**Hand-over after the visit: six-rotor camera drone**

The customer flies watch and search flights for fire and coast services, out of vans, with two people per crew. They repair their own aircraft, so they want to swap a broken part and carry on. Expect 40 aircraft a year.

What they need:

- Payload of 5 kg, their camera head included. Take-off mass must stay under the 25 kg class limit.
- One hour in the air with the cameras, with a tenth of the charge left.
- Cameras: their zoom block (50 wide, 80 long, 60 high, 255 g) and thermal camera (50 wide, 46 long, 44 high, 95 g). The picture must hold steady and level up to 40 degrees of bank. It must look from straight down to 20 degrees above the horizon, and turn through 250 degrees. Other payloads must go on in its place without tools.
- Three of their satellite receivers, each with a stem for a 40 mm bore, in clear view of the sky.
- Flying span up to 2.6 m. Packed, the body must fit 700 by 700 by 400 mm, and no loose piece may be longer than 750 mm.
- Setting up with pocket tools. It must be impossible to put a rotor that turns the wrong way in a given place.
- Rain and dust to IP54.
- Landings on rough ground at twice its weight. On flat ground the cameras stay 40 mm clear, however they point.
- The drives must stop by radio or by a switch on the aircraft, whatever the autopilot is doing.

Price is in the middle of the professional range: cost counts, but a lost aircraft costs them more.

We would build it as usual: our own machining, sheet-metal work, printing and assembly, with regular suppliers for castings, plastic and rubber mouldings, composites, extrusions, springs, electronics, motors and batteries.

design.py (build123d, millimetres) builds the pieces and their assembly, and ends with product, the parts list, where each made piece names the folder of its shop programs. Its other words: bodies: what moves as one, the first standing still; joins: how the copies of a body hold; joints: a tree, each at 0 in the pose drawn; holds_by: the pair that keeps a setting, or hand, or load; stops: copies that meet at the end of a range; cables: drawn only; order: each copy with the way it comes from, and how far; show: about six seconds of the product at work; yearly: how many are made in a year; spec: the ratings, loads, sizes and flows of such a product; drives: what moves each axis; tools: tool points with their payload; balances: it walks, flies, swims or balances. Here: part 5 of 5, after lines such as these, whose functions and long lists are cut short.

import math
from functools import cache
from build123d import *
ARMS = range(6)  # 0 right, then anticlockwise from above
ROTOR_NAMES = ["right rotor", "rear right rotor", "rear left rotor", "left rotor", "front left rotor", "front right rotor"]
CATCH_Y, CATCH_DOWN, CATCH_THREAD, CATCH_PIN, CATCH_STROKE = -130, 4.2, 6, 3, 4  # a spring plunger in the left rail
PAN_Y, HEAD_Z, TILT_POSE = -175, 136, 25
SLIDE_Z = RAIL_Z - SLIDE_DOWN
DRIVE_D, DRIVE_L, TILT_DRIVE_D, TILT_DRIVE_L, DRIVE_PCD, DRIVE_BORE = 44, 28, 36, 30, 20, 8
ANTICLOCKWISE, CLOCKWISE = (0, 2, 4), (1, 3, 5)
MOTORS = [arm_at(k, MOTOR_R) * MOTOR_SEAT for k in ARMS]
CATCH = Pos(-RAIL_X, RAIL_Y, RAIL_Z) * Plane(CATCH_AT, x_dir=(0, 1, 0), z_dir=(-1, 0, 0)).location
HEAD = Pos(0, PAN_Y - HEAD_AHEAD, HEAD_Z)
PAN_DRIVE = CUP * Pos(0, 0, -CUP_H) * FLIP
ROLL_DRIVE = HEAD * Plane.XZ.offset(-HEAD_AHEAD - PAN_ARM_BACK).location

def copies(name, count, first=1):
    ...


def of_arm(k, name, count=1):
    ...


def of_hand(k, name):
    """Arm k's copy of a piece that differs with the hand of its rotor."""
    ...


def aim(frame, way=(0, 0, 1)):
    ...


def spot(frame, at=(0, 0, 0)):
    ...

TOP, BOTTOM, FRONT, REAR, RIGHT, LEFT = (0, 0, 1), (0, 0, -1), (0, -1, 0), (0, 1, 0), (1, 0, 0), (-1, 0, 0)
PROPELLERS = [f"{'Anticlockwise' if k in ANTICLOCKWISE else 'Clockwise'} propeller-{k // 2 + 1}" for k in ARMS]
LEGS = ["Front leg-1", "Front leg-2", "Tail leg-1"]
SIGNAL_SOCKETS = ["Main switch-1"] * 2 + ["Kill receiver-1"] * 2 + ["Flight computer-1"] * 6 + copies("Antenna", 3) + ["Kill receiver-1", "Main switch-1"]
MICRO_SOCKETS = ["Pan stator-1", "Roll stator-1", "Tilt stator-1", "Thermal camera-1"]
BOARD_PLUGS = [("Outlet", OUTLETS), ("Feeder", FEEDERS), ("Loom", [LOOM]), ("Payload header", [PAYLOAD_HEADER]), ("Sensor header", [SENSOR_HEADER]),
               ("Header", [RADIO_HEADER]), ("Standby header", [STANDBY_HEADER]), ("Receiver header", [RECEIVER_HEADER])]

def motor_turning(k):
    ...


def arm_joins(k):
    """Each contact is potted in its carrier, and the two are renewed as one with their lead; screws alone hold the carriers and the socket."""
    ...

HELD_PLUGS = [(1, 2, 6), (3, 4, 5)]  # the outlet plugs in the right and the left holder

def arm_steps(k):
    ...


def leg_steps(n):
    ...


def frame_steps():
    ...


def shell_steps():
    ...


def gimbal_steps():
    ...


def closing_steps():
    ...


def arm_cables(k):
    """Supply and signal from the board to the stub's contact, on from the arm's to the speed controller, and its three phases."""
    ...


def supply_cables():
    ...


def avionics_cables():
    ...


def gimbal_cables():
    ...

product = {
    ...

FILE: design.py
    "bodies": {
        "airframe": ["Floor plate-1"],
        **{ROTOR_NAMES[k]: [*motor_turning(k), PROPELLERS[k], *of_arm(k, "Propeller clamp"), *of_arm(k, "Propeller screw", 4)] for k in ARMS},
        "pan link": ["Pan rotor-1", "Pan arm-1", "Roll stator-1", "Tube cap-1", "Micro plug-2", *copies("Tube screw", 8), *copies("Tube bush", 2)],
        "roll link": ["Roll rotor-1", "Roll yoke-1", "Tilt stator-1", "Pivot bearing outer-1", "Cable bush-1", "Micro plug-3", *copies("Drive screw", 8)],
        "catch": ["Catch pin-1"],
        "camera": ["Tilt rotor-1", "Camera housing-1", "Zoom camera-1", "Thermal camera-1", "Window-1", "Camera cover-1", "Pivot bearing inner-1", "Pivot screw-1",
                   "Pivot insert-1", "Cover seal-1", "Camera grommet-1", "Loop grommet-1", "Micro plug-4", *copies("Zoom plug", 2), *copies("Blanking plug", 4),
                   *copies("Tilt screw", 4), *copies("Zoom screw", 2), *copies("Thermal screw", 2), *copies("Cover insert", 4), *copies("Cover screw", 4)],
    },
    # Every screw without a lock nut, but for the thumb screw, which the spring catch backs up, is set with medium thread locker, which the joins leave out
    # The wire ways of receptacles and arm plugs are potted with sealant, which isn't drawn
    "joins": [
        *[join for k in ARMS for join in arm_joins(k)],
        *[[f"Deck lug-{n}", "Deck-1", "glue"] for n in range(1, 9)], *[[f"Lug insert-{n}", f"Deck lug-{n}", "press"] for n in range(1, 9)],
        *[join for n in range(1, 5) for join in ([f"Hull lug-{n}", "Hull-1", "glue"], [f"Hull insert-{n}", f"Hull lug-{n}", "press"])],
        *[[f"Stop insert-{n}", f"Battery stop-{n}", "press"] for n in range(1, 5)], *[[insert, "Tail post-1", "press"] for insert in copies("Post insert", 8)],
        *[[insert, "Gimbal cup-1", "press"] for insert in copies("Cup insert", 7)], *[[insert, "Camera housing-1", "press"] for insert in [*copies("Cover insert", 4), "Pivot insert-1"]],
        ["Payload plug-1", "Payload socket-1", "press"], ["Computer plug-1", "Flight computer-1", "press"], *[[f"Signal plug-{n}", socket, "press"] for n, socket in enumerate(SIGNAL_SOCKETS, 1)],
        *[[f"Battery plug-{n}", f"Battery socket-{n}", "press"] for n in range(1, 5)], *[[f"Micro plug-{n}", socket, "press"] for n, socket in enumerate(MICRO_SOCKETS, 1)],
        *[[plug, "Gimbal controller-1", "press"] for plug in copies("Gimbal plug", 5)], *[[plug, "Zoom camera-1", "press"] for plug in copies("Zoom plug", 2)],
        *[join for kind, seats in BOARD_PLUGS for n in range(1, len(seats) + 1)
          for join in ([f"{kind} socket-{n}", "Power board-1", "solder"], [f"{kind} plug-{n}", f"{kind} socket-{n}", "press"])],
        *[join for n in (1, 2) for join in ([f"Ferrule-{n}", f"Front leg-{n}", "glue"], [f"Foot-{n}", f"Front leg-{n}", "press"], [f"Skid cap-{n}", "Skid-1", "press"])],
        *[[f"Leg plug-{n + 1}", LEGS[n], "glue"] for n in range(3)], ["Tail leg-1", "Skid tee-1", "glue"], ["Skid-1", "Skid tee-1", "glue"],
        *[[f"Outlet plug-{p}", f"Plug holder-{n}", "glue"] for n, held in enumerate(HELD_PLUGS, 1) for p in held],  # silicone, which a knife cuts
        ["Tail mast-1", "Deck-1", "glue"], ["Battery mat-1", "Floor plate-1", "glue"], ["Deck seal-1", "Hull-1", "glue"], ["Dome seal-1", "Deck-1", "glue"],
        *[[f"{name}-{n + 1}", "Dome-1" if n // 4 else "Deck-1", "glue"] for name in ("Latch post", "Latch pad") for n in range(8)],
        *[[name, "Pan arm-1", "press"] for name in ("Tube cap-1", *copies("Tube bush", 2))], ["Shaft seal-1", "Gimbal cup-1", "press"], ["Cable bush-1", "Roll yoke-1", "glue"], ["Belly seal-1", "Belly-1", "glue"],
        ["Window-1", "Camera housing-1", "glue"], ["Pivot bearing outer-1", "Roll yoke-1", "press"],
    ],

    "joints": [
        *[{"name": ROTOR_NAMES[k], "type": "hinge", "on": "airframe", "moves": ROTOR_NAMES[k], "at": spot(MOTORS[k], (0, 0, -12)), "axis": aim(MOTORS[k])} for k in ARMS],
        {"name": "pan", "type": "hinge", "on": "airframe", "moves": "pan link", "at": spot(PAN_DRIVE, (0, 0, DRIVE_L / 2)), "axis": TOP, "range": [-150, 150]},
        {"name": "roll", "type": "hinge", "on": "pan link", "moves": "roll link", "at": spot(ROLL_DRIVE, (0, 0, DRIVE_L / 2)), "axis": REAR, "range": [-45, 45]},
        {"name": "tilt", "type": "hinge", "on": "roll link", "moves": "camera", "at": spot(HEAD), "axis": RIGHT, "range": [TILT_POSE - 30, TILT_POSE + 90]},
        {"name": "catch", "type": "slide", "on": "airframe", "moves": "catch", "at": spot(CATCH), "axis": LEFT, "range": [0, CATCH_STROKE], "holds_by": ["Catch pin-1", "Catch body-1"]},
    ],
    "stops": [{"joint": "catch", "at": at, "between": ["Catch pin-1", "Catch body-1"]} for at in (0, CATCH_STROKE)],
    "drives": [
        *[{"joint": ROTOR_NAMES[k], "by": [f"Motor stator-{k + 1}", of_hand(k, "Motor bell")], "rated": 1.6, "peak": 2.7, "speed": 3100 * 6, "brake": False} for k in ARMS],
        {"joint": "pan", "by": ["Pan stator-1", "Pan rotor-1"], "rated": 0.2, "peak": 0.3, "speed": 90, "brake": False},
        {"joint": "roll", "by": ["Roll stator-1", "Roll rotor-1"], "rated": 0.2, "peak": 0.3, "speed": 90, "brake": False},
        {"joint": "tilt", "by": ["Tilt stator-1", "Tilt rotor-1"], "rated": 0.1, "peak": 0.15, "speed": 90, "brake": False},
    ],
    "tools": [{"on": "Payload plate-1", "at": [0, PAN_Y, SLIDE_Z], "payload_kg": 5}],
    "balances": True,
    # Rails and what they feed:
    # 44.4 V, 43 A in hover (55 A at full payload), 150 A peak: four packs with 90 A fuses, two in series twice -> XT90-S plugs -> two strings of 6 mm2 -> main switch -> power board.
    #   Six XT60 outlets, each behind a 40 A fuse -> 2.5 mm2 pair -> stub and arm contact -> speed controller -> phase plug -> rotor motor (no brake, no encoder).
    #   Each controller limits its phase current to 28 A, which is the motor's peak of 2.7 N m and draws 25 A at most.
    # 44.4 V, 1.2 A peak, behind a 3 A fuse -> 8-way header -> payload socket -> gimbal controller, whose own 12 V 5 A converter feeds pan, roll and tilt motors with their encoders (3 A peak)
    #   and, by the outside loop, the zoom camera, which feeds the thermal one. Its encoder sends both pictures down one network pair to the video radio, and its inertial data to the controller.
    # 44.4 V standby, 0.5 A: tapped at a battery socket, ahead of the main switch -> 4 A standby fuse -> 6-way standby header. On the board two diodes join it with the switched plane
    #   to feed all three regulators: the avionics run with the drives dead, log a stop, and outlast the loss of either feed.
    # 5 V, 2 x 1.5 A from two fused regulators on the power board -> loom -> flight computer, which feeds the three antennas, control radio and status lamp.
    #   The same loom returns six throttle signals, pack voltage, the main switch's current signal (from the 3-way sensor header) and the gimbal's serial line.
    # 5 V, 0.06 A from the second of these, behind a 0.2 A fuse -> 2-way receiver header -> kill receiver.
    # 12 V, 0.5 A, fused before and behind its regulator, from the power board -> 4-way header -> video radio alone.
    # Stop: the main switch latches, and has an on line and two off lines. The kill receiver pulses the on line, through the safety switch's closed contact, when the pilot's key is turned,
    #   so the rotors become live with nobody near them, and not at all over a broken lead to or from the receiver. A break in the safety switch's own off lead stays unseen until that stop is tried. The safety switch's open contact or the receiver's stop output, held for 0.2 s, shuts its own
    #   off line and cuts every drive, whatever the flight computer does. An open plug, a bounce or a receiver's reset in flight changes nothing.
    "cables": [*supply_cables(), *[cable for k in ARMS for cable in arm_cables(k)], *avionics_cables(), *gimbal_cables()],
    "order": [*frame_steps(), *shell_steps(), *[step for k in ARMS for step in arm_steps(k)], *[step for n in range(3) for step in leg_steps(n)], *gimbal_steps(), *closing_steps()],
    "show": [
        {"move": {**{name: turn * (1 if k in ANTICLOCKWISE else -1) for k, name in enumerate(ROTOR_NAMES)}, **aimed}, "seconds": 1.5, "steady": True}
        for turn, aimed in ((360, {"tilt": 50}), (1260, {"pan": 90, "roll": 20}), (2340, {"pan": -90, "roll": -20, "tilt": 110}), (3240, {"pan": 0, "roll": 0, "tilt": 0}))
    ],
    "spec": {"grams": 20700, "volts": 44.4, "watts": 2600, "ip": 54,
             "loads": [*[{"on": of_hand(k, "Motor mount"), "newtons": 74, "way": aim(MOTORS[k]), "at": spot(MOTORS[k])} for k in ARMS],
                       {"on": "Payload plate-1", "newtons": 49, "way": BOTTOM, "at": [0, PAN_Y, SLIDE_Z]}]},
}
